# Owl-faced greeting and guide robot

**Who needs it**
- Small hotels with one person at reception. Guests wait while that person walks others to the lift or the breakfast room.

**What it does**
- A wheeled indoor robot with a friendly owl face. It greets guests, talks and listens, and answers to touch.
- It sees the face of a standing guest, up to 1.8 m tall, from 1 m away.
- It finds its own way along taught routes, leading guests at 0.75 m/s or more.
- It stops for people, luggage and stair edges.
- It runs 8 hours on one charge, drawing 40 W on average at 24 V.

**Limits**
- Height: at most 1.1 m, so the desk can see over it.
- Footprint: within a 460 mm circle, turning on the spot.
- Mass: at most 27 kg, a lift for two people.
- Floors: 1:12 ramps; accessible door sills (6.4 mm square edge, 12.7 mm bevelled).
- A 30 N push at 0.9 m height, from any side, must not overturn it.
- Switched off, it can be wheeled away with 20 N.
- A spilled drink must not reach the battery or electronics.
- It has a standard 22 mm emergency stop.
- Hotel staff can change the battery in 10 minutes with hand tools.

**Must fit**
- Our charging dock: two contacts 50 mm apart, 90 mm above the floor, with a 38 kHz infrared beacon midway between them.
- Our plug-in charger: 5.5 x 2.1 mm plug.

**Business**
- 300 a year.
- Build cost: at most €2,500.
- Tooling for the whole robot: at most €40,000.
- We are a small robot assembly workshop. Two fitters build each unit with hand tools and no lifting gear.

---

**Design decisions**

1. **Loads on the floor.** I size the drive at the 27 kg limit. A 1:12 ramp takes 27 × 9.81 / 12 = 22 N, a start at 1 m/s² takes 27 N, and rolling at 2% takes 5 N: 54 N in all. The 30 N push at 0.9 m is 27 N m of tipping moment, so the heavy parts go low and the wheels stand as wide as the skirt allows.

2. **Two driven wheels and three casters.** A steered tricycle needs room to swing. Two driven wheels on the middle axle turn the robot within its own circle. They are 140 mm in diameter on a 320 mm track. One caster swivels 150 mm ahead of the axle, and two swivel 144 mm behind it. The skirt is 416 mm across its hem.

3. **One sprung cradle for both drives.** With five wheels on a rigid frame, the casters on a sill would lift the drives off the floor.
   - Separately sprung arms lose to a side push. It shifts 27 / 0.32 = 84 N across the track, while a spring gives only 2.3 N/mm at the wheel, so that arm would sink to its stop.
   - A cross bar therefore ties both arms together. The cradle hinges 121 mm ahead of the axle and 36 mm above the floor, and follows 8 mm down and 13 mm up.
   - Each spring presses with 64 N at 59 mm from the hinge: 64 × 59 / 121 = 31 N at the wheel. The cradle's own weight brings this to about 50 N.
   - The low hinge limits the change in wheel load to 36 / 121 = 0.3 of the traction.

4. **Drive margin.** The 54 N needs 54 × 0.07 / 2 = 1.9 N m at each wheel.
   - The bought gearmotor gives 0.191 × 25 × 0.8 = 3.8 N m.
   - If the casters leave the floor, each wheel bears 132 N. The gearbox bearings are rated for 400 N.
   - The arm then sees about 9 MPa in bending at peak torque, and the cross bar about 15 MPa at its slots.
   - Grip is the real limit: 0.6 × 100 N = 60 N before traction shifts the load. Reversing or braking unloads the wheels, which leaves 60 / (1 + 0.6 × 0.3) = 51 N.

5. **Balance.** The 2.4 kg battery lies 115 mm behind the axle, where it can slide out. A steel block of 60 x 70 x 70 mm (2.3 kg) sits 139 mm ahead and offsets it.

6. **Sight all round.** A lidar on the head would miss luggage, and one in a front notch would see only forwards. It looks out through a slot between skirt and body instead, with its beam at 191 mm.
   - The column hides about 12° to each side of straight back, where a rear sonar watches. The leads between deck and upper plate hide about 10° more on each side.
   - Three sonars in the skirt and one in the chest see glass and table edges.
   - At 0.84 m/s the robot needs about 0.19 m to brake on the level (51 N of grip on 27 kg) and 0.33 m down a ramp (51 − 22 = 29 N), too far for sensors under the skirt. Two scanners under the chin watch the floor up to 1.1 m ahead of the front caster.
   - Five downward sensors guard the edges. In reverse the robot is held to 0.25 m/s.

7. **Spills.** An open slot lets drink in. An upstand 4 mm above the slot's floor turns it back. What gets past lands on a closed deck with rimmed openings and two 8 mm drains.

8. **A frame carries, the skin covers.** A self-supporting body would need thick mouldings and would have to come apart for every repair. A 40 mm aluminium profile rises from the deck to the head and carries boards, speakers and face.

9. **Formed skins.** Injection moulds for a body 651 mm tall would use up the tooling money, so the large shells are vacuum formed in ABS.
   - Forming gives no bosses, so ribs and holders are bonded in.
   - Only the two wings are moulded. They are small, and need grooves, bosses and a peg.

10. **Face.** An 8 inch touch display draws the eyes and beak. A pane over it would block touch, so its glass lies flush in a black surround. The camera sits above it, 978 mm from the floor.

11. **Power and stopping.** The pack holds 24 V × 15 Ah = 360 Wh. Dock contacts and charging socket each have their own fuse and diode.
    - The stop button takes away both drivers' enable, and the drives brake electrically.
    - A freewheel switch opens two phases of each motor, so the robot can be wheeled away without power.

12. **Leads and service.** Cables run up both sides of the column and through grommets, with a loop of slack at the cradle. Switches, fan and charging socket sit on a panel fixed to the frame, so the rear half lifts off without a lead. Everything on the battery door parts at one plug.

**Making, at 300 a year**
- Vacuum formed ABS, trimmed and drilled in jigs: body halves, skirt, battery door, head shell, cap, seam strips. Each needs draft and one open side.
- Injection moulded ABS: wings.
- Laser-cut and bent steel: chassis pan, battery strap. Aluminium: upper plate, brackets, service panel. Bends have an inside radius of one thickness.
- Laser-cut flat: deck, plates, face lens, ring lid. Light ring and upstand are cut as strips and rolled hot.
- Laser-cut, then bored in one set-up: swing arms.
- Sawn, then milled or tapped: cross bar, pivot blocks, posts, column, trim weight.
- Routed ABS plate: ribs, hem ribs, sonar holders, contact block.
- Turned: spring rods, spring seats, charging contacts.
- Die-cut: foam and rubber pieces.
- Bought: gearmotors, wheels, casters, battery, drivers, computers, sensors, display, switches.

**Assembly**
1. Fit pivot blocks, rods, posts, trim weight and casters to the pan.
2. Lower the cross bar over the rods. Slide on each arm with its gearmotor, then fit wheels, springs and battery strap.
3. Add the deck with column and lidar, then the upper plate with drivers and computer, then boards, back bracket and head plate.
4. Lower the skirt and light ring. Fit the service panel, battery and door.
5. Hang the front half on two pins and screw it at the neck. Screw on the rear half and close the seams.
6. Fit head shell, face and cap.

For service, the rear half opens boards, fuses and drivers.

**Check against the brief**
- Height: met, 999 mm.
- Footprint: met. The hem measures 416 mm; the charging contacts reach slightly farther and sweep a circle of about 420 mm.
- Mass: 22 kg by estimate. A count of the pieces comes nearer 24 kg without cables. These, the new base, brakes and pack must share the 27 − 24 = 3 kg left. To be weighed.
- Speed: met, π × 0.14 × 115 / 60 = 0.84 m/s.
- Running time: met with a new pack, 360 / 40 = 9 h. A loss of 11% capacity uses up the margin, and so would 5 W for the holding brakes, so a larger pack must be sized for both.
- Guest's face: met for view. 45° upward reaches 1.98 m at 1 m distance. Recognition is to be tested.
- Greeting, speech, touch and taught routes: to be tested; the model shows the devices, not the software.
- People, luggage and stairs: to be tested.
- Ramp: **missed** at a standstill. For driving, torque is enough; grip is to be tested. There is no holding brake, so a stopped robot creeps, by estimate at up to 2 cm/s. Each gearmotor needs a spring-applied brake with a hand release for wheeling it away; its room, cost and power are to be worked out, as 8 hours' running leaves only 360 / 8 − 40 = 5 W on average for holding both brakes open, and that with a new pack.
- Sills: **missed** in reverse from rest, otherwise to be tested. Backing over a square edge from rest needs about 60 N at 22 kg, and the wheels grip for about 51 N, so it relies on its rolling speed. It needs stronger springs, sized together with the wider, heavier base: the added weight rests on the casters and raises the 60 N to 60 × (265 − 100) / (216 − 100) = 85 N at 27 kg, while stronger springs lift the front caster sooner in a push.
- 30 N push: **missed**. With the centre of mass estimated 4 mm ahead of the axle, a push straight back lifts the front caster at (216 × 128 − 100 × 124) / 900 = 17 N. The robot then rocks back about 4°, until the cradle meets its stop. That leaves its weight a lever of about 112 mm, so it overturns at 216 × 112 / 900 = 27 N. Towards a front corner, with the caster swung to its worst side, it takes at most 216 × 95 / 900 = 23 N. I kept the robot small and light, and that must change. More low weight alone won't do, as 27 kg gives 265 × 95 / 900 = 28 N at that corner: the casters and drive wheels must also stand farther out under a wider skirt. The 460 mm circle leaves them about 20 mm, which gives at most 265 × 109 / 900 = 32 N there; as the centre of mass is an estimate, every side is still to be checked.
- Pushing it when off: about 14 N by estimate, and up to 14 × 27 / 22 = 17 N with the heavier base. To be tested with the brakes released.
- Spill: **missed** at the head, where four microphone ports open upward onto the microphones. Each needs a waterproof acoustic membrane. The rest is to be tested.
- Emergency stop: met, 22 mm button on the upper back.
- Battery change: four screws, two plugs and two rubber stops. To be timed.
- Dock and charger: met, contacts 50 mm apart at 90 mm, receiver between them, 5.5 x 2.1 mm socket.
- Workshop: two people can lift the whole robot at 27 kg. Press fits with hand tools, and the hours for 300 a year, are to be tried on a first unit.
- Build cost and tooling: not costed; to be worked out against €2,500 and €40,000 before release. Formed shells, flat-cut parts and one arm for both sides serve them.

The model that follows doesn't yet have the wider, heavier base, the holding brakes, the stronger springs, the larger pack or the membranes. All five hold up its release: without the base and the brakes the robot could hurt a guest, without the springs it can stick at a square sill, and without the others it can miss its running time or let drink in.

design.py (build123d, millimetres) builds the pieces and their assembly, and ends with product, the parts list, where each made piece names the folder of its shop programs. Its other words: bodies: what moves as one, the first standing still; joins: how the copies of a body hold; joints: a tree, each at 0 in the pose drawn; holds_by: the pair that keeps a setting, or hand, or load; stops: copies that meet at the end of a range; rolls: how it runs on the floor; springs: their two ends; cables: drawn only; order: each copy with the way it comes from, and how far; show: about six seconds of the product at work; along: threaded on before the wire is fixed; yearly: how many are made in a year; spec: the ratings, loads, sizes and flows of such a product; drives: what moves each axis. Part 1 of 4:

FILE: design.py
"""Owl-faced greeting robot: two drive wheels on one sprung cradle, and three casters, under a bowling-pin body. It faces -y."""

import functools
import math

from build123d import *


SIDES = (1, -1)  # the robot's left, then its right
UP, DOWN, FRONT, REAR = (0, 0, 1), (0, 0, -1), (0, -1, 0), (0, 1, 0)
STANDING = (Align.CENTER, Align.CENTER, Align.MIN)
HANGING = (Align.CENTER, Align.CENTER, Align.MAX)
CLEAR = {2.5: 2.9, 3: 3.4, 4: 4.5, 5: 5.5, 6: 6.6}  # clearance holes
PITCH = {2.5: 0.45, 3: 0.5, 4: 0.7, 5: 0.8, 6: 1, 8: 1, 12: 1, 22: 1}
CLINCH = {3: (4.2, 6.3, 1.5), 4: (5.4, 7.9, 2), 5: (6.4, 8.7, 2)}  # shank, body, height
LEAD_IN, LIFT = 0.5, 2

# Skin
WALL, BOND = 3, 0.15
HEM_Z, HEM_R, SKIRT_TOP, SKIRT_TOP_R, SKIRT_EDGE = 25, 208, 168, 195, 5
SKIRT_LEAN = (HEM_R - SKIRT_TOP_R) / (SKIRT_TOP - HEM_Z)
MOUTH_R = 152  # opening in the skirt's top flange
RING_R, RING_H, RING_T = 192, 12, 3  # the lidar looks out through a slot over the ring; from above, the ring's lit lid and upstand fill it
UPSTAND_RISE, UPSTAND_NOTCH, RING_LEAD_ANGLE = 4, (5, 6.5), -75  # the upstand turns spills back out of the slot; the strip's lead passes under its foot
BODY_Z, BODY_TOP, SEAM = 195, 846, 1
STRIP_HALF, SEAM_SCREW_Y, SEAM_SCREW_Z, SEAM_SINK = 18, 9, (210, 400, 590, 780), 6.8  # a strip backs each seam, and four sunk screws close it
HEM_RIB_Z, HEM_RIB_W, HEM_RIB_T = 197, 20, 5
NECK_R = 87
BODY_ROWS = [(RING_R, BODY_Z), (188, 230), (176, 270), (158, 314), (137, 368), (117, 434), (104, 500), (96, 567), (91, 633), (88, 700), (NECK_R, 770), (NECK_R, BODY_TOP)]  # radius, height
SONAR_Z, SONAR_ANGLES, CHEST_Z, SONAR_PITCH, SONAR_D, SONAR_HOLE = 78, (-41, 0, 41), 650, 30, 16, 16.5
WING_Z, WING_ANGLE, WING_LENGTH, WING_HALF, WING_RISE = 664, 82, 110, 43, 20
WING_SINK, WING_WALL, FEATHERS, FEATHER_DEPTH = 14, 2.5, (-0.45, 0, 0.45), 2
WING_GAP = 0.4  # room for the formed shell's scatter; the two screws really draw the wing down onto it
WING_BOSSES, WING_PEG, PEG_L, PEG_R = [(0, 26), (0, -18)], (0, 4), 11, 1.8
FACE_Y, HEAD_Z, HEAD_BACK = -107, 900, -23
HEAD_ROWS = [(FACE_Y, 286, 198, 92), (-37, 269, 191, 88), (-33, 261, 183, 84), (-26, 258.6, 180.6, 82.8), (HEAD_BACK, 252.6, 174.6, 79.8)]  # y, width, height, corner
CAP_Y, CAP_BACK, CAP_OVAL, CAP_TAPER, CAP_ROUND = -33, 105, (268.6, 190.6, 87.8), 9, 60  # the back of the head
NECK_HOLE_R, NECK_HOLE_TOP = NECK_R + 1, BODY_TOP + 1 - HEAD_Z
LENS_OVAL, LENS_T, GLASS_GAP, PINHOLE = (278, 190.4, 88.2), 3, 0.3, 5
EYES, EYE_D, PUPIL_D, PICTURE_T = [(-49, 19), (49, 19)], 62, 34, 0.1
BEAK_V, BEAK_R, BEAK_TIP_V, BEAK_TIP_R = -18, 18, -41, 7
SERVICE_Z, SERVICE_SINK, SERVICE_LAND, SERVICE_WINDOW = 320, 17, (118, 98, 12), (104, 84, 8)  # recess and window in the back
PANEL_W, PANEL_ENDS, PANEL_T, PANEL_GAP, PANEL_FOOT_Z, PANEL_SCREWS = 114, (-52, 48), 3, 2, 232, (80, 239)  # the service panel stands on the frame, behind that window
PANEL_GASKET_W, PANEL_GASKET_T = 5, 3
SWITCH_CUTOUT = (19.4, 13)  # the panel cut-out of a 21 x 15 snap-in rocker, with room for the paint
FAN_AT, FAN_SIZE, FAN_HOLES, SWITCH_AT, JACK_AT, FREEWHEEL_AT, FREEWHEEL = (-24, 14), 50, 40, (-24, -27), (28, -27), (28, 14), (36, 34, 30)
SPEAKER_Z, SPEAKER_HOLES, SPEAKER_LAND, GRILLE_D, GRILLE_PITCH, STOP_Z, STOP_HOLE = (585, 645), 42, (58, 118, 26), 4, 6, 712, 40
DOOR_Z, DOOR_SIZE, DOOR_WINDOW, DOOR_GAP, DOOR_SCREW_ANGLE, DOOR_SCREW_Z = 108, (204, 96, 10), (158, 78, 6), 0.1, 27, (78, 138)  # battery door
CONTACT_Z, CONTACT_PITCH, CONTACT_SEAT, RECEIVER_HOLE, REAR_SONAR_Z = 90, 50, 8, 8.2, 122  # charging contacts, dock receiver and rear sonar on the door
DOOR_SOCKET_AT, DOOR_SOCKET, DOOR_PLUG = (106, 196), (20, 18, 10), (16, 12, 7)  # height and angle; all that the door carries parts at this one plug
HOLDER_BACK, HOLDER_H, SONAR_SCREWS = 15, 25, [(0, 7), (0, -7)]

# Chassis
PAN_T, PAN_HALF, PAN_R, PAN_FRONT, PAN_REAR, NOTCH_R, NOTCH_W = 3, 124, 196, -98, 35, 182, 60
EAR_Y, EAR_ROUND = 95, 6  # behind the wheels the rear shelf widens, for the corner cliff sensors
FLOOR_TOP = HEM_Z + PAN_T
CASTER_H, CASTERS, CASTER_HOLES, CASTER_R, TRAIL = 68, [(0, -150), (60, 144), (-60, 144)], 36, 25, 20  # the rear pair stands as far back as it can swivel
SHELF_TOP = CASTER_H + PAN_T
POSTS, POST_SIZE = [(80, -122), (-80, -122), (112, 80), (-112, 80)], 20
CLIFF_ANGLES, CLIFF_R, CLIFF_HOLES = (18, -18, 180, 130, -130), 189, 37  # from the front; in reverse one of the rear three leads every wheel by 37 mm or more, at any slant of the edge
LEAD_R, CORNER_LEAD, SMALL_GROMMET_BORE, SMALL_GROMMET_HOLE = 146, (116, 106), 16, 22
TRIM, TRIM_Y, TRIM_SCREWS, TRIM_THREAD = (60, 70, 70), -139, (36, -117), 15  # 2.3 kg over the front caster, against the battery and a hand on the screen
BATTERY, BATTERY_Y, PAD, PAD_GAP = (150, 116, 60), 115, (50, 30, 5), 3.5  # on the rear shelf, where it loads the rear casters
BATTERY_SOCKET, XT60, BATTERY_PLUG = (56, 38), (15.5, 8, 8), (18, 22, 12)  # across and up on the face toward the door
STRAP_T, STRAP_W, STRAP_FOOT, STRAP_HOLES = 2, 40, 98, (182, 22)
BUMPER_D, BUMPER_H, BUMPER_THREAD, BUMPER_PITCH = 15, 15, 6, 104

# Drive, along the axle from the robot's middle
WHEEL_R, WHEEL_W, TRACK, RIM_D, RIM_BORE, TREAD_NOTCHES = 70, 40, 320, 128, 120, 24
WHEEL_X = (TRACK - WHEEL_W) / 2
ARM_X, ARM_T, ARM_HUB_R, ARM_BOSS_R = 126, 8, 32, 11
PILOT_D, PILOT_L, FLANGE_PCD, OUTPUT_D, OUTPUT_L, SHOULDER_D, SHOULDER_L = 32, 3, 47, 12, 36, 15, 9  # the face of a 57 mm planetary gearbox
GEARBOX_L, MOTOR_L, ENCODER_L, MOTOR_D = 42, 50, 12, 57
KEY_W, KEY_L, KEY_SEAT, KEYWAY_TO = 4, 20, 2.5, 7.8  # DIN 6885
HUB_X, HUB_D, HUB_L, WEB_T = ARM_X + SHOULDER_L, 30, OUTPUT_L - SHOULDER_L + 0.5, 8
WEB_HOLES, WEB_HOLE_D, WEB_PCD, WASHER_D, WASHER_T = 6, 25, 76, 22, 3

# Cradle
# A cross bar ties both arms into one frame, so the wheels rise together and the whole track bears a push from the side.
# Its pivot lies low and far ahead, so traction changes a wheel's load by less than a third of itself.
PIVOT_Y, PIVOT_Z, SWING = -121, 36, (-3.8, 6.3)  # the wheels follow a dip of 8 mm and a sill of 13
PIN_D, PIN_L, BUSH_D, BUSH_L, BUSH_FLANGE, SIDE_PLAY, PRESS = 8, 40, 12, 8, (16, 2), 0.3, 0.03
BUSH_BORE = 8.05  # H7, sized with a ball after the bush is pressed into its arm, so that it runs free on the m6 pin
BLOCK, BLOCK_SCREWS, BLOCK_THREAD, BLOCK_RELIEF = (30, 30, CASTER_H - HEM_Z), 18, 15, 4
BLOCK_X, BLOCK_Y = ARM_X - BUSH_FLANGE[1] - SIDE_PLAY - BLOCK[0] / 2, PAN_FRONT - PAN_T - BLOCK[1] / 2
BAR_Y, BAR_Z, BAR_W, BAR_T, BAR_THREAD = -62, 48, 40, 16, 20
DOWEL_D, DOWEL_L, DOWEL_PITCH = 5, 20, 28
ROD_X, ROD_D, ROD_FOOT_D, ROD_THREAD, STUD_L = 95, 8, 17, 11, 24
ROD_SLOT = (16, 11)  # the bar swings fore and aft past its rods, and lands on the buffers beside each slot
SPRING_D, SPRING_WIRE, SPRING_COILS, SPRING_FREE, SPRING_FITTED, SPRING_SINK = 28, 2.8, 4, 38.5, 32, 1.5  # 64 N each: with the cradle's weight, 50 N on each wheel
SPRING_SEAT_D, SPRING_Z = SPRING_D + 0.5, BAR_Z + BAR_T / 2 - SPRING_SINK
SPRING_TOP = SPRING_Z + SPRING_FITTED
BUFFER_T, DROOP_GAP, BUMP_GAP, SEAT_D, SEAT_T = 3, 4.5, 7.5, 30, 4
SEAT_THREAD, SEAT_ROOM = 10, 4  # the seat screws 2 mm up or down its rod, 5 N on the axle a turn, and a nut locks it

# Deck, column and brackets
DECK_R, DECK_T = 177, 6
DECK_TOP = SKIRT_TOP - WALL
DECK_Z = DECK_TOP - DECK_T
SKIRT_SCREW_R, CARRIER_R, CARRIER_T, LED_R, LED_W, LED_H = 166, 155, 3, 175, 4, 8
GROMMET_X, GROMMET_BORE, GROMMET_HOLE, GROMMET_RIM = 82, 32, 38, 8
DRAINS, DRAIN_D = [(132, 62), (-132, 62)], 8  # they drip on the floor, between pan and tyre
LIDAR_Y, LIDAR_SIZE, LIDAR_HOLES, LIDAR_POSTS = -112, 56, 43, (72, 40)
LIDAR_CORNER, COLLAR_W, COLLAR_T, COLLAR_STRETCH = 6, 6, 6, 0.2
DECK_SADDLES, LOOM_Z, CLIP_ANGLES, SKIRT_SOCKET_AT = [(60, 60), (-60, 60), (70, -60), (-70, -60)], 150, (-20, 20, 60, 90, 120), (116, 145)
DRIVER_X, DRIVER_Y, DRIVER, DRIVER_HOLES = 62, 68, (70, 56, 24), 80
PILLARS, PILLAR_H = [(110, -60), (-110, -60), (30, 104), (-30, 104)], 40
TRAY_T, TRAY_HALF, TRAY_END, TRAY_FLANGE_HALF, TRAY_FLANGES, ACCESS_D = 3, 120, 126, 76, (30, 42), 9  # the skirt and the light ring pass over it
TRAY_Z = DECK_TOP + PILLAR_H
TRAY_TOP = TRAY_Z + TRAY_T
COLUMN, COLUMN_TOP, COLUMN_SCREWS, SLOT, SLOT_LIP, COLUMN_CORE = 40, 910, 30, 8.2, 4.3, 7.8  # 40 x 40 profile, slot 8
NECK_Z, COLUMN_DOWEL_L, DOWEL_HOLE = 780, 45, 5.2  # a dowel through the column sets the height of head plate and back bracket
GUSSET, GUSSET_T, GUSSET_HOLE, SADDLE_Z, SADDLE_RISE = 38, 4, 22, (620, 810), 12
COMPUTER_Y, COMPUTER, COMPUTER_HOLES, ANTENNA_AT = -72, (120, 90, 36), (132, 44), (-48, 32)
RIB_T, BACK_T = 12, 3
RIBS = {"Lower front rib": (224, TRAY_END, 104, 60), "Lower rear rib": (224, TRAY_END, 104, 60),
        "Neck front rib": (NECK_Z, -HEAD_BACK, 70, 58), "Neck rear rib": (NECK_Z, COLUMN / 2 + BACK_T, 70, 32)}  # height, chord, half width, screw or pin
RIB_GRIP, RIB_COUNTERBORE, RIB_PIN, RIB_BORES = 8, 8, (8, 10, 6), {"Lower front rib": 8.2, "Neck front rib": 5}  # the pin: diameter, length, stud
THIN, BOARD_T, BOARD_LIFT = 2, 1.6, 8
BOARD_PLATE_Z, BOARD_PLATE_STEPS, BOARD_PLATE_HALVES, BOARD_PLATE_SCREWS = 236, (194, 214, 268), (68, 36), (9, 256)
BOARDS = {"Power board": (64, 130, 90), "Motion board": (156, 100, 60), "Amplifier": (222, 60, 36)}  # height on the plate, width, depth
BOARD_EDGE = 4.5
BACK_Z, BACK_Y, BACK_W, BACK_SCREWS = (516, 546, 744, 792), 68, 76, (527, 761)
SPEAKER_RIM, GASKET, GASKET_GAP = 5, (52, 40, 5), 3.7
HEAD_PLATE_T, HEAD_PLATE_SCREWS, HEAD_PILLARS, HEAD_PILLAR_L = 3, (750, 895), (212, 56), 75
HEAD_CABLE_X, HEAD_WINDOW_D, ANDROID_SOCKET_X = 58, 44, 48
TAPE_T, DISPLAY, DISPLAY_V, DISPLAY_HOLES, ANDROID_HOLES = 1, (184, 114, 3), 5, (196, 96), (110, 60)
FRAME_Y, FRAME_OVAL, FRAME_POST = FACE_Y + LENS_T + TAPE_T, (274, 186, 86), 6
CAMERA_V, CAMERA_HOLES = 78, 30
CAMERA_BARREL, CAMERA_NOSE = (8, 6.7), (4, 3, 2.8)  # the lens's cone reaches into the pinhole, whose wall so stays out of its view
STAY_Z, STAY_W, STAY_T, STAY_STUDS, CAP_SCREWS = (-12, 17, 44), 70, 3, (44, 34), 40
MIC_Y, MIC_HOLES, MIC_SQUARE, MIC_PORT, MIC_HOLDER, BOOT = 18, 50, 32, 3, (64, 54, 6), (12, 4, 7)
# Two scanners under the chin watch the floor from 0.1 to 1.1 m ahead of the front caster, 0.9 m wide
SCANNER_AT, SCANNER_TILT, SCANNER, SCANNER_HOLES = (84, -66, -77), 32, (12, 20, 26), (12, 18)
SCANNER_WINDOW, WINDOW_SHIFT = 32, 5  # each hole lies inward and forward of the line of sight, where the skin is farthest, and clears the whole 45 x 45 degree field
BRACKET_V, BRACKET_H, BRACKET_END, BRACKET_STUDS = -64, 22, -46, 80

# Sockets on the two boards that the maker builds, from each board's middle
POWER_SOCKETS = {"battery": (-42, -36), "left driver": (20, -37), "right driver": (40, -37), "contacts": (-58, 24), "computer": (57, -8), "ring": (57, 8),
                 "jack": (-48, 38), "switch": (-34, 38), "stop": (-20, 38), "head": (-6, 38), "amplifier": (8, 38), "fan": (21, 38), "motion": (40, 38)}
MOTION_SOCKETS = {"skirt": (-30, -24), "left cliff": (-15, -24), "left driver": (-3, -24), "right driver": (11, -24), "right cliff": (23, -24), "rear cliff": (33, -24),
                  "chest sonar": (-33, 24), "left scanner": (-19, 24), "right scanner": (-4, 24), "computer": (13, 24), "door": (31, 24), "power": (-41, 1),
                  "left rear cliff": (-28, -14), "right rear cliff": (44, 0)}


# ---------------------------------------------------------------- places and common features

def at(x, y, z, way=UP):
    """A place whose own z points the given way; on upright faces its own y points up."""
    across = (1, 0, 0) if way[2] else Vector(UP).cross(Vector(way))
    return Plane((x, y, z), x_dir=across, z_dir=way).location


def axle(side, x):
    """On the axle, with z pointing out to that side and y up."""
    return at(side * x, 0, WHEEL_R, (side, 0, 0))


def grid(across, along, x=0, y=0):
    return [(x + i * across / 2, y + k * along / 2) for k in (SIDES if along else (0,)) for i in (SIDES if across else (0,))]


def circle(radius, count, start=0):
    return [(radius * math.cos(a), radius * math.sin(a)) for a in (math.radians(start + 360 * k / count) for k in range(count))]


def on(place, spots, z=0, flipped=False):
    return [place * Pos(u, v, z) * Rot(180 * flipped, 0, 0) for u, v in spots]


def lifted(places):
    """Just clear of a curved skin."""
    return [place * Pos(0, 0, LIFT) for place in places]


def holes(spots, d):
    """Round holes in the open sketch."""
    with Locations(*spots):
        Circle(d / 2, mode=Mode.SUBTRACT)


def drill(places, d, depth, point=False):
    """Holes in the open part, down from each place; blind ones may end in the drill's point."""
    with Locations(*places):
        Cylinder(d / 2, depth, align=HANGING, mode=Mode.SUBTRACT)
    if point:
        tip = d / 2 / math.tan(math.radians(59))
        with Locations(*[p * Pos(0, 0, -depth) * Rot(180, 0, 0) for p in places]):
            Cone(d / 2, 0, tip, align=STANDING, mode=Mode.SUBTRACT)


def tap(places, d, depth):
    """Blind threads, drilled three pitches deeper."""
    drill(places, d - PITCH[d], depth + 3 * PITCH[d], point=True)
    drill(places, d, depth)


def sink(places, d, mouth):
    """A 90 degree countersink or lead-in at each place."""
    with Locations(*places):
        Cone(d / 2, mouth / 2, (mouth - d) / 2, align=HANGING, mode=Mode.SUBTRACT)


def shell_depth(d):
    """How deep a drill goes to clear a curved wall."""
    return max(12, 1.5 * d)


def pierce(groups):
    """Holes through the open shell, from their diameters and places."""
    for d, places in groups:
        drill(places, d, shell_depth(d))


def half_section(outline):
    """The half section of a round piece, from (radius, z) corners."""
    with BuildSketch(Plane.XZ) as section:
        Polygon(*outline, align=None)
    return section.sketch


def bent_section(middle, thickness):
    """The side view of a bent sheet, from the (y, z) corners of its middle line; the inside radius is one thickness."""
    with BuildSketch(Plane.YZ) as section:
        with BuildLine():
            FilletPolyline(*middle, radius=1.5 * thickness)
        trace(line_width=thickness)
    return section.sketch


def make_sleeve(outside, bore, length):
    with BuildPart() as sleeve:
        with BuildSketch():
            Circle(outside / 2)
            Circle(bore / 2, mode=Mode.SUBTRACT)
        extrude(amount=length)
    return sleeve.part


# ---------------------------------------------------------------- skin

@functools.cache
def flank(inset=0):
    """The body's side line, set in by inset and run out past both ends."""
    outer = Edge.make_spline([(r, 0, z) for r, z in BODY_ROWS])
    spots = [outer @ (k / 30) + (outer % (k / 30)).cross(Vector(REAR)) * inset for k in range(31)]
    line = Edge.make_spline([spots[0] - (outer % 0) * 20, *spots, spots[-1] + (outer % 1) * 20])
    return Edge.make_spline_approx([line @ (k / 80) for k in range(81)], tol=0.02, min_deg=3, max_deg=5)


@functools.cache
def body_r(z, inset=0):
    return flank(inset).intersect(Plane.XY.offset(z)).vertices()[0].X


def skirt_r(z):
    return HEM_R - SKIRT_LEAN * (z - HEM_Z)


def skin(z, angle=0):
    """On the outside of skirt or body, angle round from the front: z points out of the skin, y up along it."""
    radius = skirt_r if z < SKIRT_TOP else body_r
    lean = (radius(z - 5) - radius(z + 5)) / 10
    return Rot(0, 0, angle) * Plane((0, -radius(z), z), x_dir=(1, 0, 0), z_dir=(0, -1, lean)).location


def seam_screws(turn, way):
    """Beside the seam that lies turn round from the front; way is the side of it."""
    return [skin(z, turn + way * math.degrees(math.asin(SEAM_SCREW_Y / body_r(z)))) * Rot(0, 0, 180) for z in SEAM_SCREW_Z]


ON_DOOR = Pos(0, 0, DOOR_GAP + WALL)
SONARS = [*(skin(SONAR_Z, a) for a in SONAR_ANGLES), skin(CHEST_Z), skin(REAR_SONAR_Z, 180) * ON_DOOR]
WINGS = [skin(WING_Z, side * WING_ANGLE) for side in SIDES]
CONTACTS = skin(CONTACT_Z, 180) * ON_DOOR
DOOR_SCREWS = [skin(z, 180 + side * DOOR_SCREW_ANGLE) for z in DOOR_SCREW_Z for side in SIDES]
SEAM_SCREWS = [screw for side in SIDES for screw in seam_screws(90 * side, side)]
LAND = skin(SERVICE_Z, 180) * Pos(0, 0, -SERVICE_SINK)
PANEL = LAND * Pos(0, 0, -WALL - PANEL_GAP)
GRILLE_Y = BACK_Y + SPEAKER_RIM + GASKET_GAP + WALL
GRILLE = [(0, 0), *[spot for k in (1, 2, 3) for spot in circle(k * GRILLE_PITCH, 6 * k)]]
RECESSES = [(LAND, SERVICE_LAND), (at(0, GRILLE_Y, sum(SPEAKER_Z) / 2, REAR), SPEAKER_LAND)]
SKIRT_SCREWS = circle(SKIRT_SCREW_R, 6)


@functools.cache
def body_solid(inset=0):
    top, bottom = flank(inset) @ 1, flank(inset) @ 0
    with BuildPart() as body:
        with BuildSketch(Plane.XZ):
            with BuildLine():
                add(Plane.XZ.to_local_coords(flank(inset)))
                Polyline((bottom.X, bottom.Z), (0, bottom.Z), (0, top.Z), (top.X, top.Z))
            make_face()
        revolve(axis=Axis.Z)
    return body.part


def recesses(inset=0):
    """The flat hollows in the back, for the service panel and the speakers' grilles, with walls at 45 degrees."""
    grown, hollows = inset * math.tan(math.radians(22.5)), []
    for land, (width, height, corner) in RECESSES:
        with BuildPart() as recess:
            for rise in (0, 30):
                with BuildSketch(Plane(land).offset(rise - inset)):
                    RectangleRounded(width + 2 * (grown + rise), height + 2 * (grown + rise), corner + grown + rise)
            loft(ruled=True)
        hollows.append(recess.part)
    return hollows


def wing_holes(wings):
    return [(CLEAR[3], [p for wing in wings for p in on(wing, WING_BOSSES, 2)]), (4.2, [p for wing in wings for p in on(wing, [WING_PEG], 2)])]


def front_holes():
    """Diameter and places of the holes drilled in the front half."""
    return [(SONAR_HOLE, on(SONARS[3], grid(SONAR_PITCH, 0), 2)), *wing_holes(WINGS)]


def rear_holes():
    def facing_back(x, z):
        return at(x, math.sqrt(body_r(z) ** 2 - x ** 2) + 3, z, REAR)
    screws = [facing_back(side * RIBS[rib][3], RIBS[rib][0]) for rib in ("Lower rear rib", "Neck rear rib") for side in SIDES]
    return [(RIB_COUNTERBORE, screws), (STOP_HOLE, [facing_back(0, STOP_Z)]),
            (GRILLE_D, [at(u, GRILLE_Y + 1, z + v, REAR) for z in SPEAKER_Z for u, v in GRILLE])]


def make_body_front():
    with BuildPart() as shell:
        add(body_solid())
        add(body_solid(WALL), mode=Mode.SUBTRACT)
        with Locations((0, -SEAM / 2, BODY_Z)):
            Box(2 * HEM_R, HEM_R, BODY_TOP - BODY_Z, align=(Align.CENTER, Align.MAX, Align.MIN), mode=Mode.INTERSECT)
        pierce(front_holes())
    return shell.part


def make_body_rear():
    with BuildPart() as shell:
        add(body_solid() - recesses())
        add(body_solid(WALL) - recesses(WALL), mode=Mode.SUBTRACT)
        with Locations((0, SEAM / 2, BODY_Z)):
            Box(2 * HEM_R, HEM_R, BODY_TOP - BODY_Z, align=(Align.CENTER, Align.MIN, Align.MIN), mode=Mode.INTERSECT)
        with BuildSketch(Plane(LAND).offset(1)):
            RectangleRounded(*SERVICE_WINDOW)
        extrude(amount=-2 * WALL, mode=Mode.SUBTRACT)
        pierce(rear_holes())
        drill(lifted(SEAM_SCREWS), CLEAR[3], shell_depth(CLEAR[3]))
        sink(lifted(SEAM_SCREWS), CLEAR[3], SEAM_SINK + 2 * LIFT)
    return shell.part


STRIP_INSIDE = 2 * WALL + BOND


def strip_holes():
    """Alike on both sides of its middle, so that one strip serves either seam."""
    return [(CLINCH[3][0], [screw for way in SIDES for screw in seam_screws(0, way)]), *wing_holes([skin(WING_Z, way * (90 - WING_ANGLE)) for way in SIDES])]


def make_seam_strip():
    """It is bonded into the front half and laps under the rear half"""
    with BuildPart() as strip:
        add(body_solid(WALL + BOND))
        add(body_solid(STRIP_INSIDE), mode=Mode.SUBTRACT)
        with Locations((0, 0, BODY_Z)):
            Box(2 * STRIP_HALF, HEM_R, BODY_TOP - BODY_Z, align=(Align.CENTER, Align.MAX, Align.MIN), mode=Mode.INTERSECT)
        pierce(strip_holes())
    return strip.part


def skirt_solid(inset=0, below=0):
    with BuildPart() as cone:
        with BuildSketch(Plane.XZ) as section:
            low, high = HEM_Z - below, SKIRT_TOP - inset
            Polygon((0, low), (skirt_r(low) - inset, low), (skirt_r(high) - inset, high), (0, high), align=None)
            fillet(section.vertices().group_by(Axis.Y)[-1].sort_by(Axis.X)[-1], SKIRT_EDGE - inset)
        revolve(axis=Axis.Z)
    return cone.part


def skirt_holes():
    return [(SONAR_HOLE, [p for sonar in SONARS[:3] for p in on(sonar, grid(SONAR_PITCH, 0), 2)]),
            (CLINCH[3][0], lifted(DOOR_SCREWS)), (CLEAR[4], on(Pos(0, 0, SKIRT_TOP), SKIRT_SCREWS, 1))]


def make_skirt():
    with BuildPart() as shell:
        add(skirt_solid())
        add(skirt_solid(WALL, 1), mode=Mode.SUBTRACT)
        drill([Pos(0, 0, SKIRT_TOP)], 2 * MOUTH_R, 2 * WALL)
        with BuildSketch(Plane(skin(DOOR_Z, 180)).offset(1)):
            RectangleRounded(*DOOR_WINDOW)
        extrude(amount=-10 * WALL, mode=Mode.SUBTRACT)
        pierce(skirt_holes())
    return shell.part


def door_holes():
    return [(SONAR_HOLE, on(SONARS[4], grid(SONAR_PITCH, 0), 2) + on(CONTACTS, grid(CONTACT_PITCH, 0), 2)), (RECEIVER_HOLE, on(CONTACTS, [(0, 0)], 2)),
            (CLEAR[3], lifted(screw * ON_DOOR for screw in DOOR_SCREWS))]


def make_battery_door():
    """It laps over the window in the skirt's back"""
    with BuildPart() as door:
        add(skirt_solid(-DOOR_GAP - WALL))
        add(skirt_solid(-DOOR_GAP, 1), mode=Mode.SUBTRACT)
        with BuildSketch(at(0, 0, DOOR_Z, REAR)):
            RectangleRounded(*DOOR_SIZE)
        extrude(amount=HEM_R + 2 * WALL, mode=Mode.INTERSECT)
        pierce(door_holes())
    return door.part


def make_light_ring():
    """Opal acrylic that the strip behind it lights evenly; its welded seam at the back is not drawn"""
    return make_sleeve(2 * RING_R, 2 * (RING_R - RING_T), RING_H)


def make_ring_lid():
    """Opal like the ring: it glows with it, and is the floor of the lidar's slot. Plugs close the holes over the skirt's screws."""
    with BuildPart() as lid:
        with BuildSketch():
            Circle(RING_R)
            holes([(0, 0)], 2 * (CARRIER_R + RING_T + BOND))
            holes(SKIRT_SCREWS, ACCESS_D)
        extrude(amount=RING_T)
    return lid.part


UPSTAND_H = RING_H - CARRIER_T + RING_T + UPSTAND_RISE


def make_ring_upstand():
    """The inner wall of the strip's channel. The lid is sealed to it all round, so what runs into the slot runs out again"""
    with BuildPart() as upstand:
        add(make_sleeve(2 * (CARRIER_R + RING_T), 2 * CARRIER_R, UPSTAND_H))
        with Locations((0, -CARRIER_R, 0)):
            Box(UPSTAND_NOTCH[0], 4 * RING_T, UPSTAND_NOTCH[1], align=STANDING, mode=Mode.SUBTRACT)
    return upstand.part


def make_led_carrier():
    with BuildPart() as carrier:
        with BuildSketch():
            Circle(RING_R - RING_T - BOND)
            holes([(0, 0)], 2 * CARRIER_R)
            holes(SKIRT_SCREWS, CLEAR[4])
        extrude(amount=CARRIER_T)
    return carrier.part


def wing_solid(inset=0):
    """An egg, blunt above, with feather grooves that are deepest at its middle and fade toward its tip."""
    with BuildPart() as egg:
        for k in range(15):
            turn = math.radians(6 + 12 * k)
            full = math.sin(turn) * (1 + 0.35 * math.cos(turn)) / 1.055
            half, rise = (WING_HALF - inset) * full, (WING_RISE + WING_SINK - inset) * full ** 0.7
            groove = FEATHER_DEPTH * full * min(max((k - 3) / 4, 0), 1)
            across = [math.cos(math.pi * i / 32) for i in range(33)]
            with BuildSketch(at(0, (WING_LENGTH / 2 - inset) * math.cos(turn), 0, FRONT)):
                with BuildLine():
                    crown = Spline(*[(half * u, rise * math.sqrt(1 - u * u) - WING_SINK - groove * sum(math.exp(-((u - f) / 0.11) ** 2) for f in FEATHERS)) for u in across])
                    Polyline(crown @ 1, (0, -WING_SINK - 4), crown @ 0)
                make_face()
        loft()
    return egg.part


def wing_seat():
    """The body as the left wing sees it; behind the seam it opens by 2 degrees, so that the rear half can slide under the wing."""
    with BuildPart() as seat:
        add(body_solid(-WING_GAP))
        split(bisect_by=Plane.XZ)
        extrude(seat.faces().filter_by(Plane.XZ)[0], HEM_R, Vector(REAR).rotate(Axis.Z, -2))
    return WINGS[0].inverse() * seat.part


def wing_room():
    """The hollow inside the wing, round its two screw bosses and its peg."""
    with BuildPart() as room:
        add(wing_solid(WING_WALL))
        with Locations(*[(u, v, -5) for u, v in WING_BOSSES]):
            Cone(3, 3.4, 35, align=STANDING, mode=Mode.SUBTRACT)
        add(wing_peg(), mode=Mode.SUBTRACT)
    return room.part


def wing_pins():
    """Pilot holes for the two screws."""
    with BuildPart() as pins:
        for (u, v), depth in zip(WING_BOSSES, (20.5, 16.5)):
            with Locations((u, v, -5)):
                Cone(1.2, 1.02, depth, align=STANDING)
    return pins.part


def wing_peg():
    with BuildPart() as peg:
        with Locations((*WING_PEG, -PEG_L)):
            Cone(PEG_R, PEG_R + 0.35, PEG_L + 16, align=STANDING)
    return peg.part


@functools.cache
def make_left_wing():
    with BuildPart() as wing:
        add(wing_solid())
        add(wing_room(), mode=Mode.SUBTRACT)
        add(wing_seat(), mode=Mode.SUBTRACT)
        add(wing_pins(), mode=Mode.SUBTRACT)
        add(wing_peg())
    return wing.part


def make_right_wing():
    with BuildPart() as wing:
        add(make_left_wing())
        mirror(about=Plane.YZ, mode=Mode.REPLACE)
    return wing.part


def head_plane(y):
    """Across the head at y, seen from the front."""
    return Plane(at(0, y, 0, FRONT))


def oval_loft(rows):
    with BuildPart() as solid:
        for y, *oval in rows:
            with BuildSketch(head_plane(y)):
                RectangleRounded(*oval)
        loft(ruled=True)
    return solid.part


def head_room(past=1):
    """The inside of the head shell, run out past its rim."""
    mitre = WALL * math.tan(math.radians(22.5))
    rim, step = HEAD_ROWS[:2]
    rows = [[a - (b - a) * past / (step[0] - rim[0]) for a, b in zip(rim, step)], *[(y - mitre, *oval) for y, *oval in HEAD_ROWS[1:-1]]]
    y, width, height, corner = HEAD_ROWS[-1]
    return oval_loft([(y, w - 2 * WALL, h - 2 * WALL, r - WALL) for y, w, h, r in rows] + [(y - WALL, width - 2 * mitre, height - 2 * mitre, corner - mitre)])


SCANNERS = [Pos(side * SCANNER_AT[0], *SCANNER_AT[1:]) * Rot(180 - SCANNER_TILT, 0, 0) for side in SIDES]  # z is the line of sight
CROWN = Pos(0, MIC_Y, CAP_OVAL[1] / 2 - (MIC_Y - CAP_Y) * math.tan(math.radians(CAP_TAPER))) * Rot(-CAP_TAPER, 0, 0)
MIC_SPOTS = grid(MIC_SQUARE, MIC_SQUARE)


def head_holes():
    back = at(0, HEAD_BACK, 0, REAR)
    return [(CLEAR[4], on(back, grid(*HEAD_PILLARS), 1)), (HEAD_WINDOW_D, on(back, grid(2 * HEAD_CABLE_X, 0), 1)),
            (12, on(back, [(0, HEAD_PLATE_SCREWS[1] - HEAD_Z)], 1)),
            (SCANNER_WINDOW, [scanner * Pos(-side * WINDOW_SHIFT, WINDOW_SHIFT, 42) for side, scanner in zip(SIDES, SCANNERS)])]


def make_head_shell():
    with BuildPart() as shell:
        add(oval_loft(HEAD_ROWS))
        add(head_room(), mode=Mode.SUBTRACT)
        drill([Pos(0, 0, NECK_HOLE_TOP)], 2 * NECK_HOLE_R, 60)
        pierce(head_holes())
    return shell.part


def cap_solid(inset=0, past=0):
    slope = math.tan(math.radians(CAP_TAPER))
    less = inset * math.hypot(1, slope) - past * slope
    width, height, corner = CAP_OVAL
    with BuildPart() as dome:
        with BuildSketch(at(0, CAP_Y - past, 0, REAR)):
            RectangleRounded(width - 2 * less, height - 2 * less, corner - less)
        extrude(amount=CAP_BACK - inset - CAP_Y + past, taper=CAP_TAPER)
        fillet(dome.edges().group_by(Axis.Y)[-1], CAP_ROUND - inset)
    return dome.part


def cap_holes():
    return [(CLEAR[4], on(at(0, CAP_BACK, 0, REAR), grid(CAP_SCREWS, 0), 1)), (MIC_PORT, on(CROWN, MIC_SPOTS, 2))]


def make_head_cap():
    with BuildPart() as cap:
        add(cap_solid())
        add(cap_solid(WALL, 1), mode=Mode.SUBTRACT)
        with BuildSketch(Plane.XY.offset(NECK_HOLE_TOP)):
            Circle(NECK_HOLE_R)
            Rectangle(2 * NECK_HOLE_R, NECK_HOLE_R, align=(Align.CENTER, Align.MAX))
        extrude(amount=-60, mode=Mode.SUBTRACT)
        pierce(cap_holes())
    return cap.part


def drop(big_r, small_r, reach):
    """A drop from a circle at the origin to a smaller one reach below it."""
    s = (big_r - small_r) / reach
    c = math.sqrt(1 - s * s)
    a, b = (big_r * c, -big_r * s), (small_r * c, -reach - small_r * s)
    with BuildSketch() as shape:
        with BuildLine():
            ThreePointArc(a, (0, big_r), (-a[0], a[1]))
            Line((-a[0], a[1]), (-b[0], b[1]))
            ThreePointArc((-b[0], b[1]), (0, -reach - small_r), b)
            Line(b, a)
        make_face()
    return shape.sketch


def make_face_lens():
    """Black, and flush with the display's black touch glass, so that the face reads as one pane."""
    with BuildPart() as lens:
        with BuildSketch():
            RectangleRounded(*LENS_OVAL)
            with Locations((0, DISPLAY_V)):
                RectangleRounded(DISPLAY[0] + 2 * GLASS_GAP, DISPLAY[1] + 2 * GLASS_GAP, DISPLAY[2] + GLASS_GAP, mode=Mode.SUBTRACT)  # the hairline round the glass
            holes([(0, CAMERA_V)], PINHOLE)  # the camera looks through it
        extrude(amount=LENS_T)
    return lens.part


def panel_line():
    """Up from the upper plate's rear flange, out square to the recess's land, and up along it."""
    low, high = ((PANEL * Pos(0, v, -PANEL_T / 2)).position for v in PANEL_ENDS)
    foot, out = TRAY_END + PANEL_T / 2, Plane(PANEL).z_dir
    return [(foot, PANEL_FOOT_Z), (foot, low.Z - (low.Y - foot) * out.Z / out.Y), (low.Y, low.Z), (high.Y, high.Z)]


PANEL_FEET = [at(side * PANEL_SCREWS[0] / 2, TRAY_END, PANEL_SCREWS[1], REAR) for side in SIDES]


def make_service_panel():
    """It carries the fan, both switches and the charging socket on the frame, so that no lead ends on the rear half"""
    with BuildPart() as panel:
        extrude(bent_section(panel_line(), PANEL_T), PANEL_W / 2, both=True)
        with BuildSketch(Plane(PANEL)):
            with Locations(SWITCH_AT):
                Rectangle(*SWITCH_CUTOUT)
            for row, length in enumerate((24, 38, 44, 46, 44, 38, 24), -3):
                with Locations((FAN_AT[0], FAN_AT[1] + 6.5 * row)):
                    SlotOverall(length, 3.5)
        extrude(amount=-PANEL_T, mode=Mode.SUBTRACT)
        drill(on(PANEL, grid(FAN_HOLES, FAN_HOLES, *FAN_AT)), CLEAR[3], PANEL_T)
        drill(on(PANEL, [JACK_AT]), 8.2, PANEL_T)
        drill(on(PANEL, [FREEWHEEL_AT]), 12.3, PANEL_T)
        drill([foot * Pos(0, 0, PANEL_T) for foot in PANEL_FEET], CLEAR[4], PANEL_T)
    return panel.part


def make_panel_gasket():
    """The rear half squeezes it by a third, which closes the window round the panel"""
    width, height, corner = SERVICE_WINDOW
    with BuildPart() as gasket:
        with BuildSketch():
            RectangleRounded(width + 2 * PANEL_GASKET_W, height + 2 * PANEL_GASKET_W, corner + PANEL_GASKET_W)
            RectangleRounded(*SERVICE_WINDOW, mode=Mode.SUBTRACT)
        extrude(amount=PANEL_GASKET_T)
    return gasket.part


# ---------------------------------------------------------------- blocks and ribs that are bonded into the shells
# Ribs are bonded on a jig that holds them by their screw holes and the shell by its hem; holders are pinned through the shell's own holes while they set.

def seat_plan(radius, half):
    """A block seen from above, from its flat back to the shell's inside; the skin is at z = 0."""
    inside = radius - WALL - BOND
    end = math.sqrt(inside ** 2 - half ** 2) - radius
    with BuildSketch(Plane.XZ) as plan:
        with BuildLine():
            ThreePointArc((half, end), (0, inside - radius), (-half, end))
            Polyline((-half, end), (-half, -HOLDER_BACK), (half, -HOLDER_BACK), (half, end))
        make_face()
    return plan.sketch


HOLDERS = {"Skirt sonar holder": (skirt_r(SONAR_Z), 28), "Chest sonar holder": (body_r(CHEST_Z), 28), "Contact block": (skirt_r(CONTACT_Z) + DOOR_GAP + WALL, 38)}  # shell's radius, half width


def sonar_holder(name):
    with BuildPart() as holder:
        extrude(seat_plan(*HOLDERS[name]), HOLDER_H / 2, both=True)
        drill(on(Pos(), grid(SONAR_PITCH, 0)), SONAR_HOLE, HOLDER_BACK)
        drill(on(Pos(), SONAR_SCREWS), 2.3, HOLDER_BACK)
    return holder.part


def make_skirt_sonar_holder():
    return sonar_holder("Skirt sonar holder")


def make_chest_sonar_holder():
    return sonar_holder("Chest sonar holder")


def make_contact_block():
    with BuildPart() as block:
        extrude(seat_plan(*HOLDERS["Contact block"]), HOLDER_H / 2, both=True)
        drill(on(Pos(), grid(CONTACT_PITCH, 0)), SONAR_HOLE, CONTACT_SEAT)
        drill(on(Pos(), grid(CONTACT_PITCH, 0)), CLEAR[6], HOLDER_BACK)
        drill([Pos()], RECEIVER_HOLE, HOLDER_BACK)
    return block.part


def make_microphone_holder():
    """Its thickness sets the squeeze of the four boots that seal the microphones to their ports."""
    with BuildPart() as holder:
        with BuildSketch():
            RectangleRounded(*MIC_HOLDER[:2], 5)
            holes(MIC_SPOTS, BOOT[0] + 1)
            holes(grid(MIC_HOLES, 0), 2.3)
        extrude(amount=MIC_HOLDER[2])
    return holder.part


CONTACT_HEAD, CONTACT_STUD, CONTACT_NUT = 10, 15, 3  # the terminal lies between two nuts, so that no plastic is in the joint
CONTACT_OUTLINE = [(0, -CONTACT_STUD), (2.3, -CONTACT_STUD), (3, 0.7 - CONTACT_STUD), (3, 0), (SONAR_D / 2, 0), (SONAR_D / 2, CONTACT_HEAD - 1), (SONAR_D / 2 - 1, CONTACT_HEAD), (0, CONTACT_HEAD)]


def make_charging_contact():
    with BuildPart() as contact:
        revolve(half_section(CONTACT_OUTLINE), Axis.Z)
    return contact.part


def rib_radii(name):
    """The rib's radius at its lower and its upper face."""
    return [round(body_r(RIBS[name][0] + way * RIB_T / 2, WALL + BOND), 1) for way in (-1, 1)]


def rib(name):
    """A segment that stiffens the shell and takes its screws; its flat faces the frame, its round side is +y."""
    _, chord, half, screw = RIBS[name]
    low, high = rib_radii(name)
    with BuildPart() as segment:
        revolve(half_section([(0, -RIB_T / 2), (low, -RIB_T / 2), (high, RIB_T / 2), (0, RIB_T / 2)]), Axis.Z)
        with Locations((0, chord, 0)):
            Box(2 * half, low, RIB_T, align=(Align.CENTER, Align.MIN, Align.CENTER), mode=Mode.INTERSECT)
        mouths = [at(side * screw, chord, 0, FRONT) for side in SIDES]
        if name in RIB_BORES:
            drill(mouths, RIB_BORES[name], 12, point=True)
            sink(mouths, RIB_BORES[name], RIB_BORES[name] + 2 * LEAD_IN)
        else:
            drill(mouths, CLEAR[4], RIB_GRIP)
            drill([p * Pos(0, 0, -RIB_GRIP) for p in mouths], RIB_COUNTERBORE, low)
    return segment.part


def make_lower_front_rib():
    return rib("Lower front rib")


def make_lower_rear_rib():
    return rib("Lower rear rib")


def make_neck_front_rib():
    return rib("Neck front rib")


def make_neck_rear_rib():
    return rib("Neck rear rib")


def make_hem_rib():
    """It stiffens a half's lower edge from seam strip to seam strip."""
    radius = round(body_r(HEM_RIB_Z + HEM_RIB_T, WALL) - 0.1, 1)
    with BuildPart() as bow:
        with BuildSketch():
            Circle(radius)
            Circle(radius - HEM_RIB_W, mode=Mode.SUBTRACT)
            with Locations((0, STRIP_HALF + 0.5)):
                Rectangle(2 * radius, radius, align=(Align.CENTER, Align.MIN), mode=Mode.INTERSECT)
        extrude(amount=HEM_RIB_T)
    return bow.part


# ---------------------------------------------------------------- chassis and drives

def pan_line():
    floor, shelf, front, rear = HEM_Z + PAN_T / 2, CASTER_H + PAN_T / 2, PAN_FRONT - PAN_T / 2, PAN_REAR + PAN_T / 2
    return [(-PAN_R - 1, shelf), (front, shelf), (front, floor), (rear, floor), (rear, shelf), (PAN_R + 1, shelf)]


def plan_of(places):
    return [(place.position.X, place.position.Y) for place in places]


BLOCK_SPOTS = [spot for side in SIDES for spot in grid(BLOCK_SCREWS, 0, side * BLOCK_X, BLOCK_Y - BLOCK_RELIEF / 2)]
ROD_SPOTS = grid(2 * ROD_X, 0, 0, BAR_Y)
CASTER_SPOTS = [spot for caster in CASTERS for spot in grid(CASTER_HOLES, CASTER_HOLES, *caster)]
CLIFF_SENSORS = [Rot(0, 0, angle) * Pos(0, -CLIFF_R, CASTER_H) * Rot(180, 0, 0) for angle in CLIFF_ANGLES]
CLIFF_SPOTS = plan_of(screw for sensor in CLIFF_SENSORS for screw in on(sensor, grid(CLIFF_HOLES, 0)))
PAN_GROMMETS = [*(Rot(0, 0, angle) * Pos(0, -LEAD_R, CASTER_H) for angle in CLIFF_ANGLES[:2]), at(0, PAN_REAR, (HEM_Z + SHELF_TOP) / 2, REAR),
                *(Pos(side * CORNER_LEAD[0], CORNER_LEAD[1], CASTER_H) * Rot(0, 0, angle) for side, angle in zip(SIDES, CLIFF_ANGLES[3:]))]
TRIM_SPOTS = grid(TRIM_SCREWS[0], 0, 0, TRIM_SCREWS[1])
STRAP_SPOTS = grid(*STRAP_HOLES, 0, BATTERY_Y)
BATTERY_STOPS = grid(BUMPER_PITCH, BATTERY[1] + BUMPER_D, 0, BATTERY_Y)


def make_chassis_pan():
    """A low floor under the drives, between two shelves for the casters; the rear one carries the battery."""
    with BuildPart() as pan:
        extrude(bent_section(pan_line(), PAN_T), PAN_R + 1, both=True)
        with BuildSketch() as plan:
            Circle(PAN_R)
            with Locations(*grid(2 * PAN_HALF + PAN_R, 0, 0, EAR_Y - PAN_R)):
                Rectangle(PAN_R, 2 * PAN_R, mode=Mode.SUBTRACT)  # room for the arms and wheels
            fillet(plan.vertices().filter_by_position(Axis.Y, EAR_Y - 1, EAR_Y + 1), EAR_ROUND)
            with Locations(*[Rot(0, 0, angle) * Pos(0, -NOTCH_R) for angle in SONAR_ANGLES]):
                RectangleRounded(NOTCH_W, 30, 3, align=(Align.CENTER, Align.MAX), mode=Mode.SUBTRACT)  # room for the sonars
            holes(BLOCK_SPOTS + POSTS + TRIM_SPOTS, CLEAR[5])
            holes(ROD_SPOTS, CLEAR[4])
            holes(CASTER_SPOTS, 5)
            holes(STRAP_SPOTS + BATTERY_STOPS, 4)
            holes(CLIFF_SPOTS, 3)
            with GridLocations(24, 0, 5, 1):
                with Locations((0, -15)):
                    SlotOverall(50, 8, rotation=90, mode=Mode.SUBTRACT)  # cooling air comes in here
        extrude(amount=SHELF_TOP, mode=Mode.INTERSECT)
        drill([grommet * Pos(0, 0, PAN_T) for grommet in PAN_GROMMETS], SMALL_GROMMET_HOLE, PAN_T)
    return pan.part


TRIM_MOUTHS = [at(x, y - TRIM_Y, 0, DOWN) for x, y in TRIM_SPOTS]


def make_trim_weight():
    with BuildPart() as weight:
        Box(*TRIM, align=STANDING)
        tap(TRIM_MOUTHS, 5, TRIM_THREAD)
    return weight.part


def strap_line():
    leg, top = BATTERY[0] / 2 + PAD_GAP + STRAP_T / 2, BATTERY[2] + PAD_GAP + STRAP_T / 2
    return [(-STRAP_FOOT, STRAP_T / 2), (-leg, STRAP_T / 2), (-leg, top), (leg, top), (leg, STRAP_T / 2), (STRAP_FOOT, STRAP_T / 2)]


def make_battery_strap():
    with BuildPart() as strap:
        extrude(bent_section(strap_line(), STRAP_T), STRAP_W / 2, both=True)
        drill(on(Pos(), grid(*STRAP_HOLES[::-1]), STRAP_T), CLEAR[4], STRAP_T)
    return strap.part


def make_battery_pad():
    with BuildPart() as pad:
        with BuildSketch():
            RectangleRounded(*PAD[:2], 3)
        extrude(amount=PAD[2])
    return pad.part


PIN_MOUTHS = [at(side * BLOCK[0] / 2, PIVOT_Y - BLOCK_Y, PIVOT_Z - HEM_Z, (side, 0, 0)) for side in SIDES]
BLOCK_THREADS = grid(BLOCK_SCREWS, 0, 0, -BLOCK_RELIEF / 2)


def make_pivot_block():
    """It lies in the corner of front shelf and front wall, which set its place; one edge is relieved for the bend."""
    with BuildPart() as block:
        Box(*BLOCK, align=STANDING)
        chamfer(block.edges().group_by(Axis.Z)[-1].sort_by(Axis.Y)[-1], BLOCK_RELIEF)
        drill(PIN_MOUTHS[:1], PIN_D - PRESS, BLOCK[0])
        sink(PIN_MOUTHS, PIN_D - PRESS, PIN_D + 2 * LEAD_IN)
        tap(on(Pos(), BLOCK_THREADS, BLOCK[2]), 5, BLOCK_THREAD)
    return block.part


FLANGE_SPOTS = circle(FLANGE_PCD / 2, 4, 45)
ARM_PIVOT, ARM_BAR = (PIVOT_Y, PIVOT_Z - WHEEL_R), (BAR_Y, BAR_Z - WHEEL_R)

ARM_SEATS = [(PILOT_D, [(0, 0)]), (BUSH_D, [ARM_PIVOT]), (DOWEL_D + 0.02, grid(DOWEL_PITCH, 0, *ARM_BAR))]


def arm_plan():
    return Rot(0, 0, math.degrees(math.atan2(ARM_PIVOT[0], -ARM_PIVOT[1]))) * drop(ARM_HUB_R, ARM_BOSS_R, math.hypot(*ARM_PIVOT))


def make_swing_arm():
    """The same arm serves both sides."""
    with BuildPart() as arm:
        extrude(arm_plan(), ARM_T, UP)
        for d, spots in ARM_SEATS:
            drill(on(Pos(), spots, ARM_T), d, ARM_T)
        chamfer(arm.edges().filter_by(GeomType.CIRCLE).filter_by(lambda e: e.is_closed), LEAD_IN)
        drill(on(Pos(), FLANGE_SPOTS, ARM_T), CLEAR[5], ARM_T)
        drill(on(Pos(), [ARM_BAR], ARM_T), CLEAR[6], ARM_T)
    return arm.part


BAR_ENDS = [at(side * ARM_X, 0, 0, (side, 0, 0)) for side in SIDES]
BAR_DOWELS, DOWEL_DEPTH = [dowel for end in BAR_ENDS for dowel in on(end, grid(DOWEL_PITCH, 0))], DOWEL_L - ARM_T + 1


def rod_slots():
    with BuildSketch() as slots:
        with Locations(*grid(2 * ROD_X, 0)):
            SlotOverall(*ROD_SLOT, rotation=90)
    return slots.sketch


def make_cross_bar():
    """Two dowels and a screw hold an arm on each end; the springs sit in its two seats."""
    with BuildPart() as bar:
        Box(2 * ARM_X, BAR_W, BAR_T)
        extrude(rod_slots(), BAR_T / 2, both=True, mode=Mode.SUBTRACT)
        drill(on(Pos(), grid(2 * ROD_X, 0), BAR_T / 2), SPRING_SEAT_D, SPRING_SINK)
        drill(BAR_DOWELS, DOWEL_D - PRESS, DOWEL_DEPTH, point=True)
        sink(BAR_DOWELS, DOWEL_D - PRESS, DOWEL_D + 2 * LEAD_IN)
        tap(BAR_ENDS, 6, BAR_THREAD)
    return bar.part


def make_wheel_washer():
    return make_sleeve(WASHER_D, CLEAR[4], WASHER_T)


ROD_FOOT, ROD_L = BAR_Z - BAR_T / 2 - DROOP_GAP - BUFFER_T - FLOOR_TOP, SPRING_TOP + SEAT_T - SEAT_THREAD - SEAT_ROOM - FLOOR_TOP
ROD_OUTSIDE = [(2.3, ROD_L + STUD_L), (3, ROD_L + STUD_L - 0.7), (3, ROD_L), (ROD_D / 2, ROD_L), (ROD_D / 2, ROD_FOOT), (ROD_FOOT_D / 2, ROD_FOOT), (ROD_FOOT_D / 2, 0)]


def make_spring_rod():
    with BuildPart() as rod:
        revolve(half_section([(0, ROD_L + STUD_L), *ROD_OUTSIDE, (0, 0)]), Axis.Z)
        tap([at(0, 0, 0, DOWN)], 4, ROD_THREAD)
    return rod.part


GUIDE_L, GUIDE_R, GUIDE_BORE = SPRING_FITTED - BUMP_GAP - BUFFER_T, ROD_FOOT_D / 2, 8.2
COLLAR_R, COLLAR_L = SPRING_D / 2 - SPRING_WIRE - 0.2, 4
SEAT_OUTSIDE = [(GUIDE_R - LEAD_IN, -GUIDE_L), (GUIDE_R, LEAD_IN - GUIDE_L), (GUIDE_R, -2 * COLLAR_L), (COLLAR_R, -COLLAR_L), (COLLAR_R, 0), (SEAT_D / 2, 0), (SEAT_D / 2, SEAT_T)]


def make_spring_seat():
    """It takes the spring's upper end on its collar, and carries the upper buffer. It is turned by its knurled rim to set the wheels' load."""
    with BuildPart() as seat:
        revolve(half_section([(0, -GUIDE_L), *SEAT_OUTSIDE, (0, SEAT_T)]), Axis.Z)
        drill([at(0, 0, -GUIDE_L, DOWN)], GUIDE_BORE, GUIDE_L + SEAT_T - SEAT_THREAD)
        drill([Pos(0, 0, SEAT_T)], 6, SEAT_THREAD)
    return seat.part


def make_spring():
    return make_sleeve(SPRING_D, SPRING_D - 2 * SPRING_WIRE, SPRING_FITTED)


def make_buffer():
    """Its bore is stretched over the rod."""
    return make_sleeve(ROD_FOOT_D, ROD_D - 0.3, BUFFER_T)


# ---------------------------------------------------------------- frame and brackets

def slotted_outline(size, slot, lip, inside, floor):
    """The outline of a square profile with a T-slot in each side."""
    half = size / 2
    web = floor - size / 12
    one = [(half, slot / 2), (half - lip, slot / 2), (half - lip, inside / 2), (inside / 2 + size / 12, inside / 2), (floor, web)]
    side = [(half - 1, -half), (half, 1 - half), *[(x, -y) for x, y in one], *one[::-1]]
    return [(round(x * c - y * s, 2), round(x * s + y * c, 2)) for c, s in ((1, 0), (0, 1), (-1, 0), (0, -1)) for x, y in side]


POST_OUTLINE, POST_L = slotted_outline(POST_SIZE, 6, 1.8, 11, 4), DECK_Z - SHELF_TOP
COLUMN_OUTLINE, COLUMN_L = slotted_outline(COLUMN, SLOT, SLOT_LIP, 20, COLUMN_CORE), COLUMN_TOP - DECK_TOP
COLUMN_SPOTS, END_THREAD = grid(COLUMN_SCREWS, COLUMN_SCREWS), 18


def make_post():
    with BuildPart() as post:
        with BuildSketch():
            Polygon(*POST_OUTLINE, align=None)
            holes([(0, 0)], 4.2)
        extrude(amount=POST_L)
        drill([Pos(0, 0, POST_L), at(0, 0, 0, DOWN)], 5, END_THREAD)
    return post.part


def make_column():
    with BuildPart() as column:
        with BuildSketch():
            Polygon(*COLUMN_OUTLINE, align=None)
            holes([(0, 0)], 6.8)
            holes(COLUMN_SPOTS, 4.2)
        extrude(amount=COLUMN_L)
        drill(on(Pos(), COLUMN_SPOTS, flipped=True), 5, END_THREAD)
        drill([at(0, -COLUMN / 2, NECK_Z - DECK_TOP, FRONT)], DOWEL_D - PRESS, COLUMN)
    return column.part


DRIVER_SPOTS = [spot for side in SIDES for spot in grid(DRIVER_HOLES, 0, side * DRIVER_X, DRIVER_Y)]


def make_deck():
    """It roofs the battery and, with the skirt's flange for a wall, is a drained tray under the lidar's slot; its other openings have rims."""
    with BuildPart() as deck:
        with BuildSketch():
            Circle(DECK_R)
            holes(POSTS + COLUMN_SPOTS, CLEAR[5])
            holes(SKIRT_SCREWS + PILLARS, 4)
            holes(grid(*LIDAR_POSTS, 0, LIDAR_Y), 3)
            holes(grid(2 * GROMMET_X, 0), GROMMET_HOLE)
            with Locations((0, LIDAR_Y)):
                RectangleRounded(LIDAR_SIZE + 2, LIDAR_SIZE + 2, 4, mode=Mode.SUBTRACT)
            holes(DRAINS, DRAIN_D)
        extrude(amount=DECK_T)
    return deck.part


def make_lidar_plate():
    with BuildPart() as plate:
        with BuildSketch():
            RectangleRounded(LIDAR_POSTS[0] + 14, LIDAR_SIZE, 4)
            holes(grid(*LIDAR_POSTS), CLEAR[3])
            holes(grid(LIDAR_HOLES, LIDAR_HOLES), CLEAR[2.5])
        extrude(amount=THIN)
    return plate.part


def make_lidar_shim():
    """It lifts the beam to the middle between the ring's upstand and the body's hem."""
    with BuildPart() as shim:
        with BuildSketch():
            RectangleRounded(LIDAR_SIZE, LIDAR_SIZE, LIDAR_CORNER)
            holes(grid(LIDAR_HOLES, LIDAR_HOLES), CLEAR[2.5])
        extrude(amount=THIN)
    return shim.part


def make_lidar_collar():
    """It is stretched over the lidar's foot and stuck on the deck, and so seals the cut-out."""
    with BuildPart() as collar:
        with BuildSketch():
            for grown, mode in ((COLLAR_W, Mode.ADD), (-COLLAR_STRETCH, Mode.SUBTRACT)):
                RectangleRounded(LIDAR_SIZE + 2 * grown, LIDAR_SIZE + 2 * grown, LIDAR_CORNER + grown, mode=mode)
        extrude(amount=COLLAR_T)
    return collar.part


def tray_line():
    end = TRAY_END - TRAY_T / 2
    return [(-end, TRAY_FLANGES[0]), (-end, TRAY_T / 2), (end, TRAY_T / 2), (end, TRAY_FLANGES[1])]


GUSSET_SPOTS, COMPUTER_SPOTS = grid(COLUMN + 2 * GUSSET_HOLE, 0), grid(*COMPUTER_HOLES, 0, COMPUTER_Y)


def make_upper_plate():
    """It carries the computer and the drivers above the lidar's beam, braces the column, and holds both body halves and the service panel by its flanges."""
    with BuildPart() as tray:
        extrude(bent_section(tray_line(), TRAY_T), TRAY_HALF, both=True)
        with BuildSketch():
            Rectangle(2 * TRAY_FLANGE_HALF, 2 * TRAY_END)
            RectangleRounded(2 * TRAY_HALF, 200, 25)
            RectangleRounded(COLUMN + 1, COLUMN + 1, 1, mode=Mode.SUBTRACT)
            holes(PILLARS, CLEAR[4])
            holes(COMPUTER_SPOTS + DRIVER_SPOTS, CLINCH[4][0])
            holes(GUSSET_SPOTS, CLINCH[5][0])
            holes(grid(2 * GROMMET_X, 0), GROMMET_HOLE)
            with Locations((0, DRIVER_Y)):
                SlotOverall(64, 22, rotation=90, mode=Mode.SUBTRACT)  # cooling air rises between the drivers
        extrude(amount=max(TRAY_FLANGES), mode=Mode.INTERSECT)
        for name, way in (("Lower front rib", FRONT), ("Lower rear rib", REAR)):
            z, chord, _, screw = RIBS[name]
            drill([at(side * screw, way[1] * chord, z - TRAY_Z, way) for side in SIDES], CLINCH[4][0], TRAY_T)
        drill([Pos(0, 0, -TRAY_Z) * foot for foot in PANEL_FEET], CLINCH[4][0], TRAY_T)
    return tray.part


def board_spots(name, z=0):
    _, width, depth = BOARDS[name]
    return grid(width - 2 * BOARD_EDGE, depth - 2 * BOARD_EDGE, 0, z)


BOARD_SPOTS = [spot for name, (z, *_) in BOARDS.items() for spot in board_spots(name, z)]
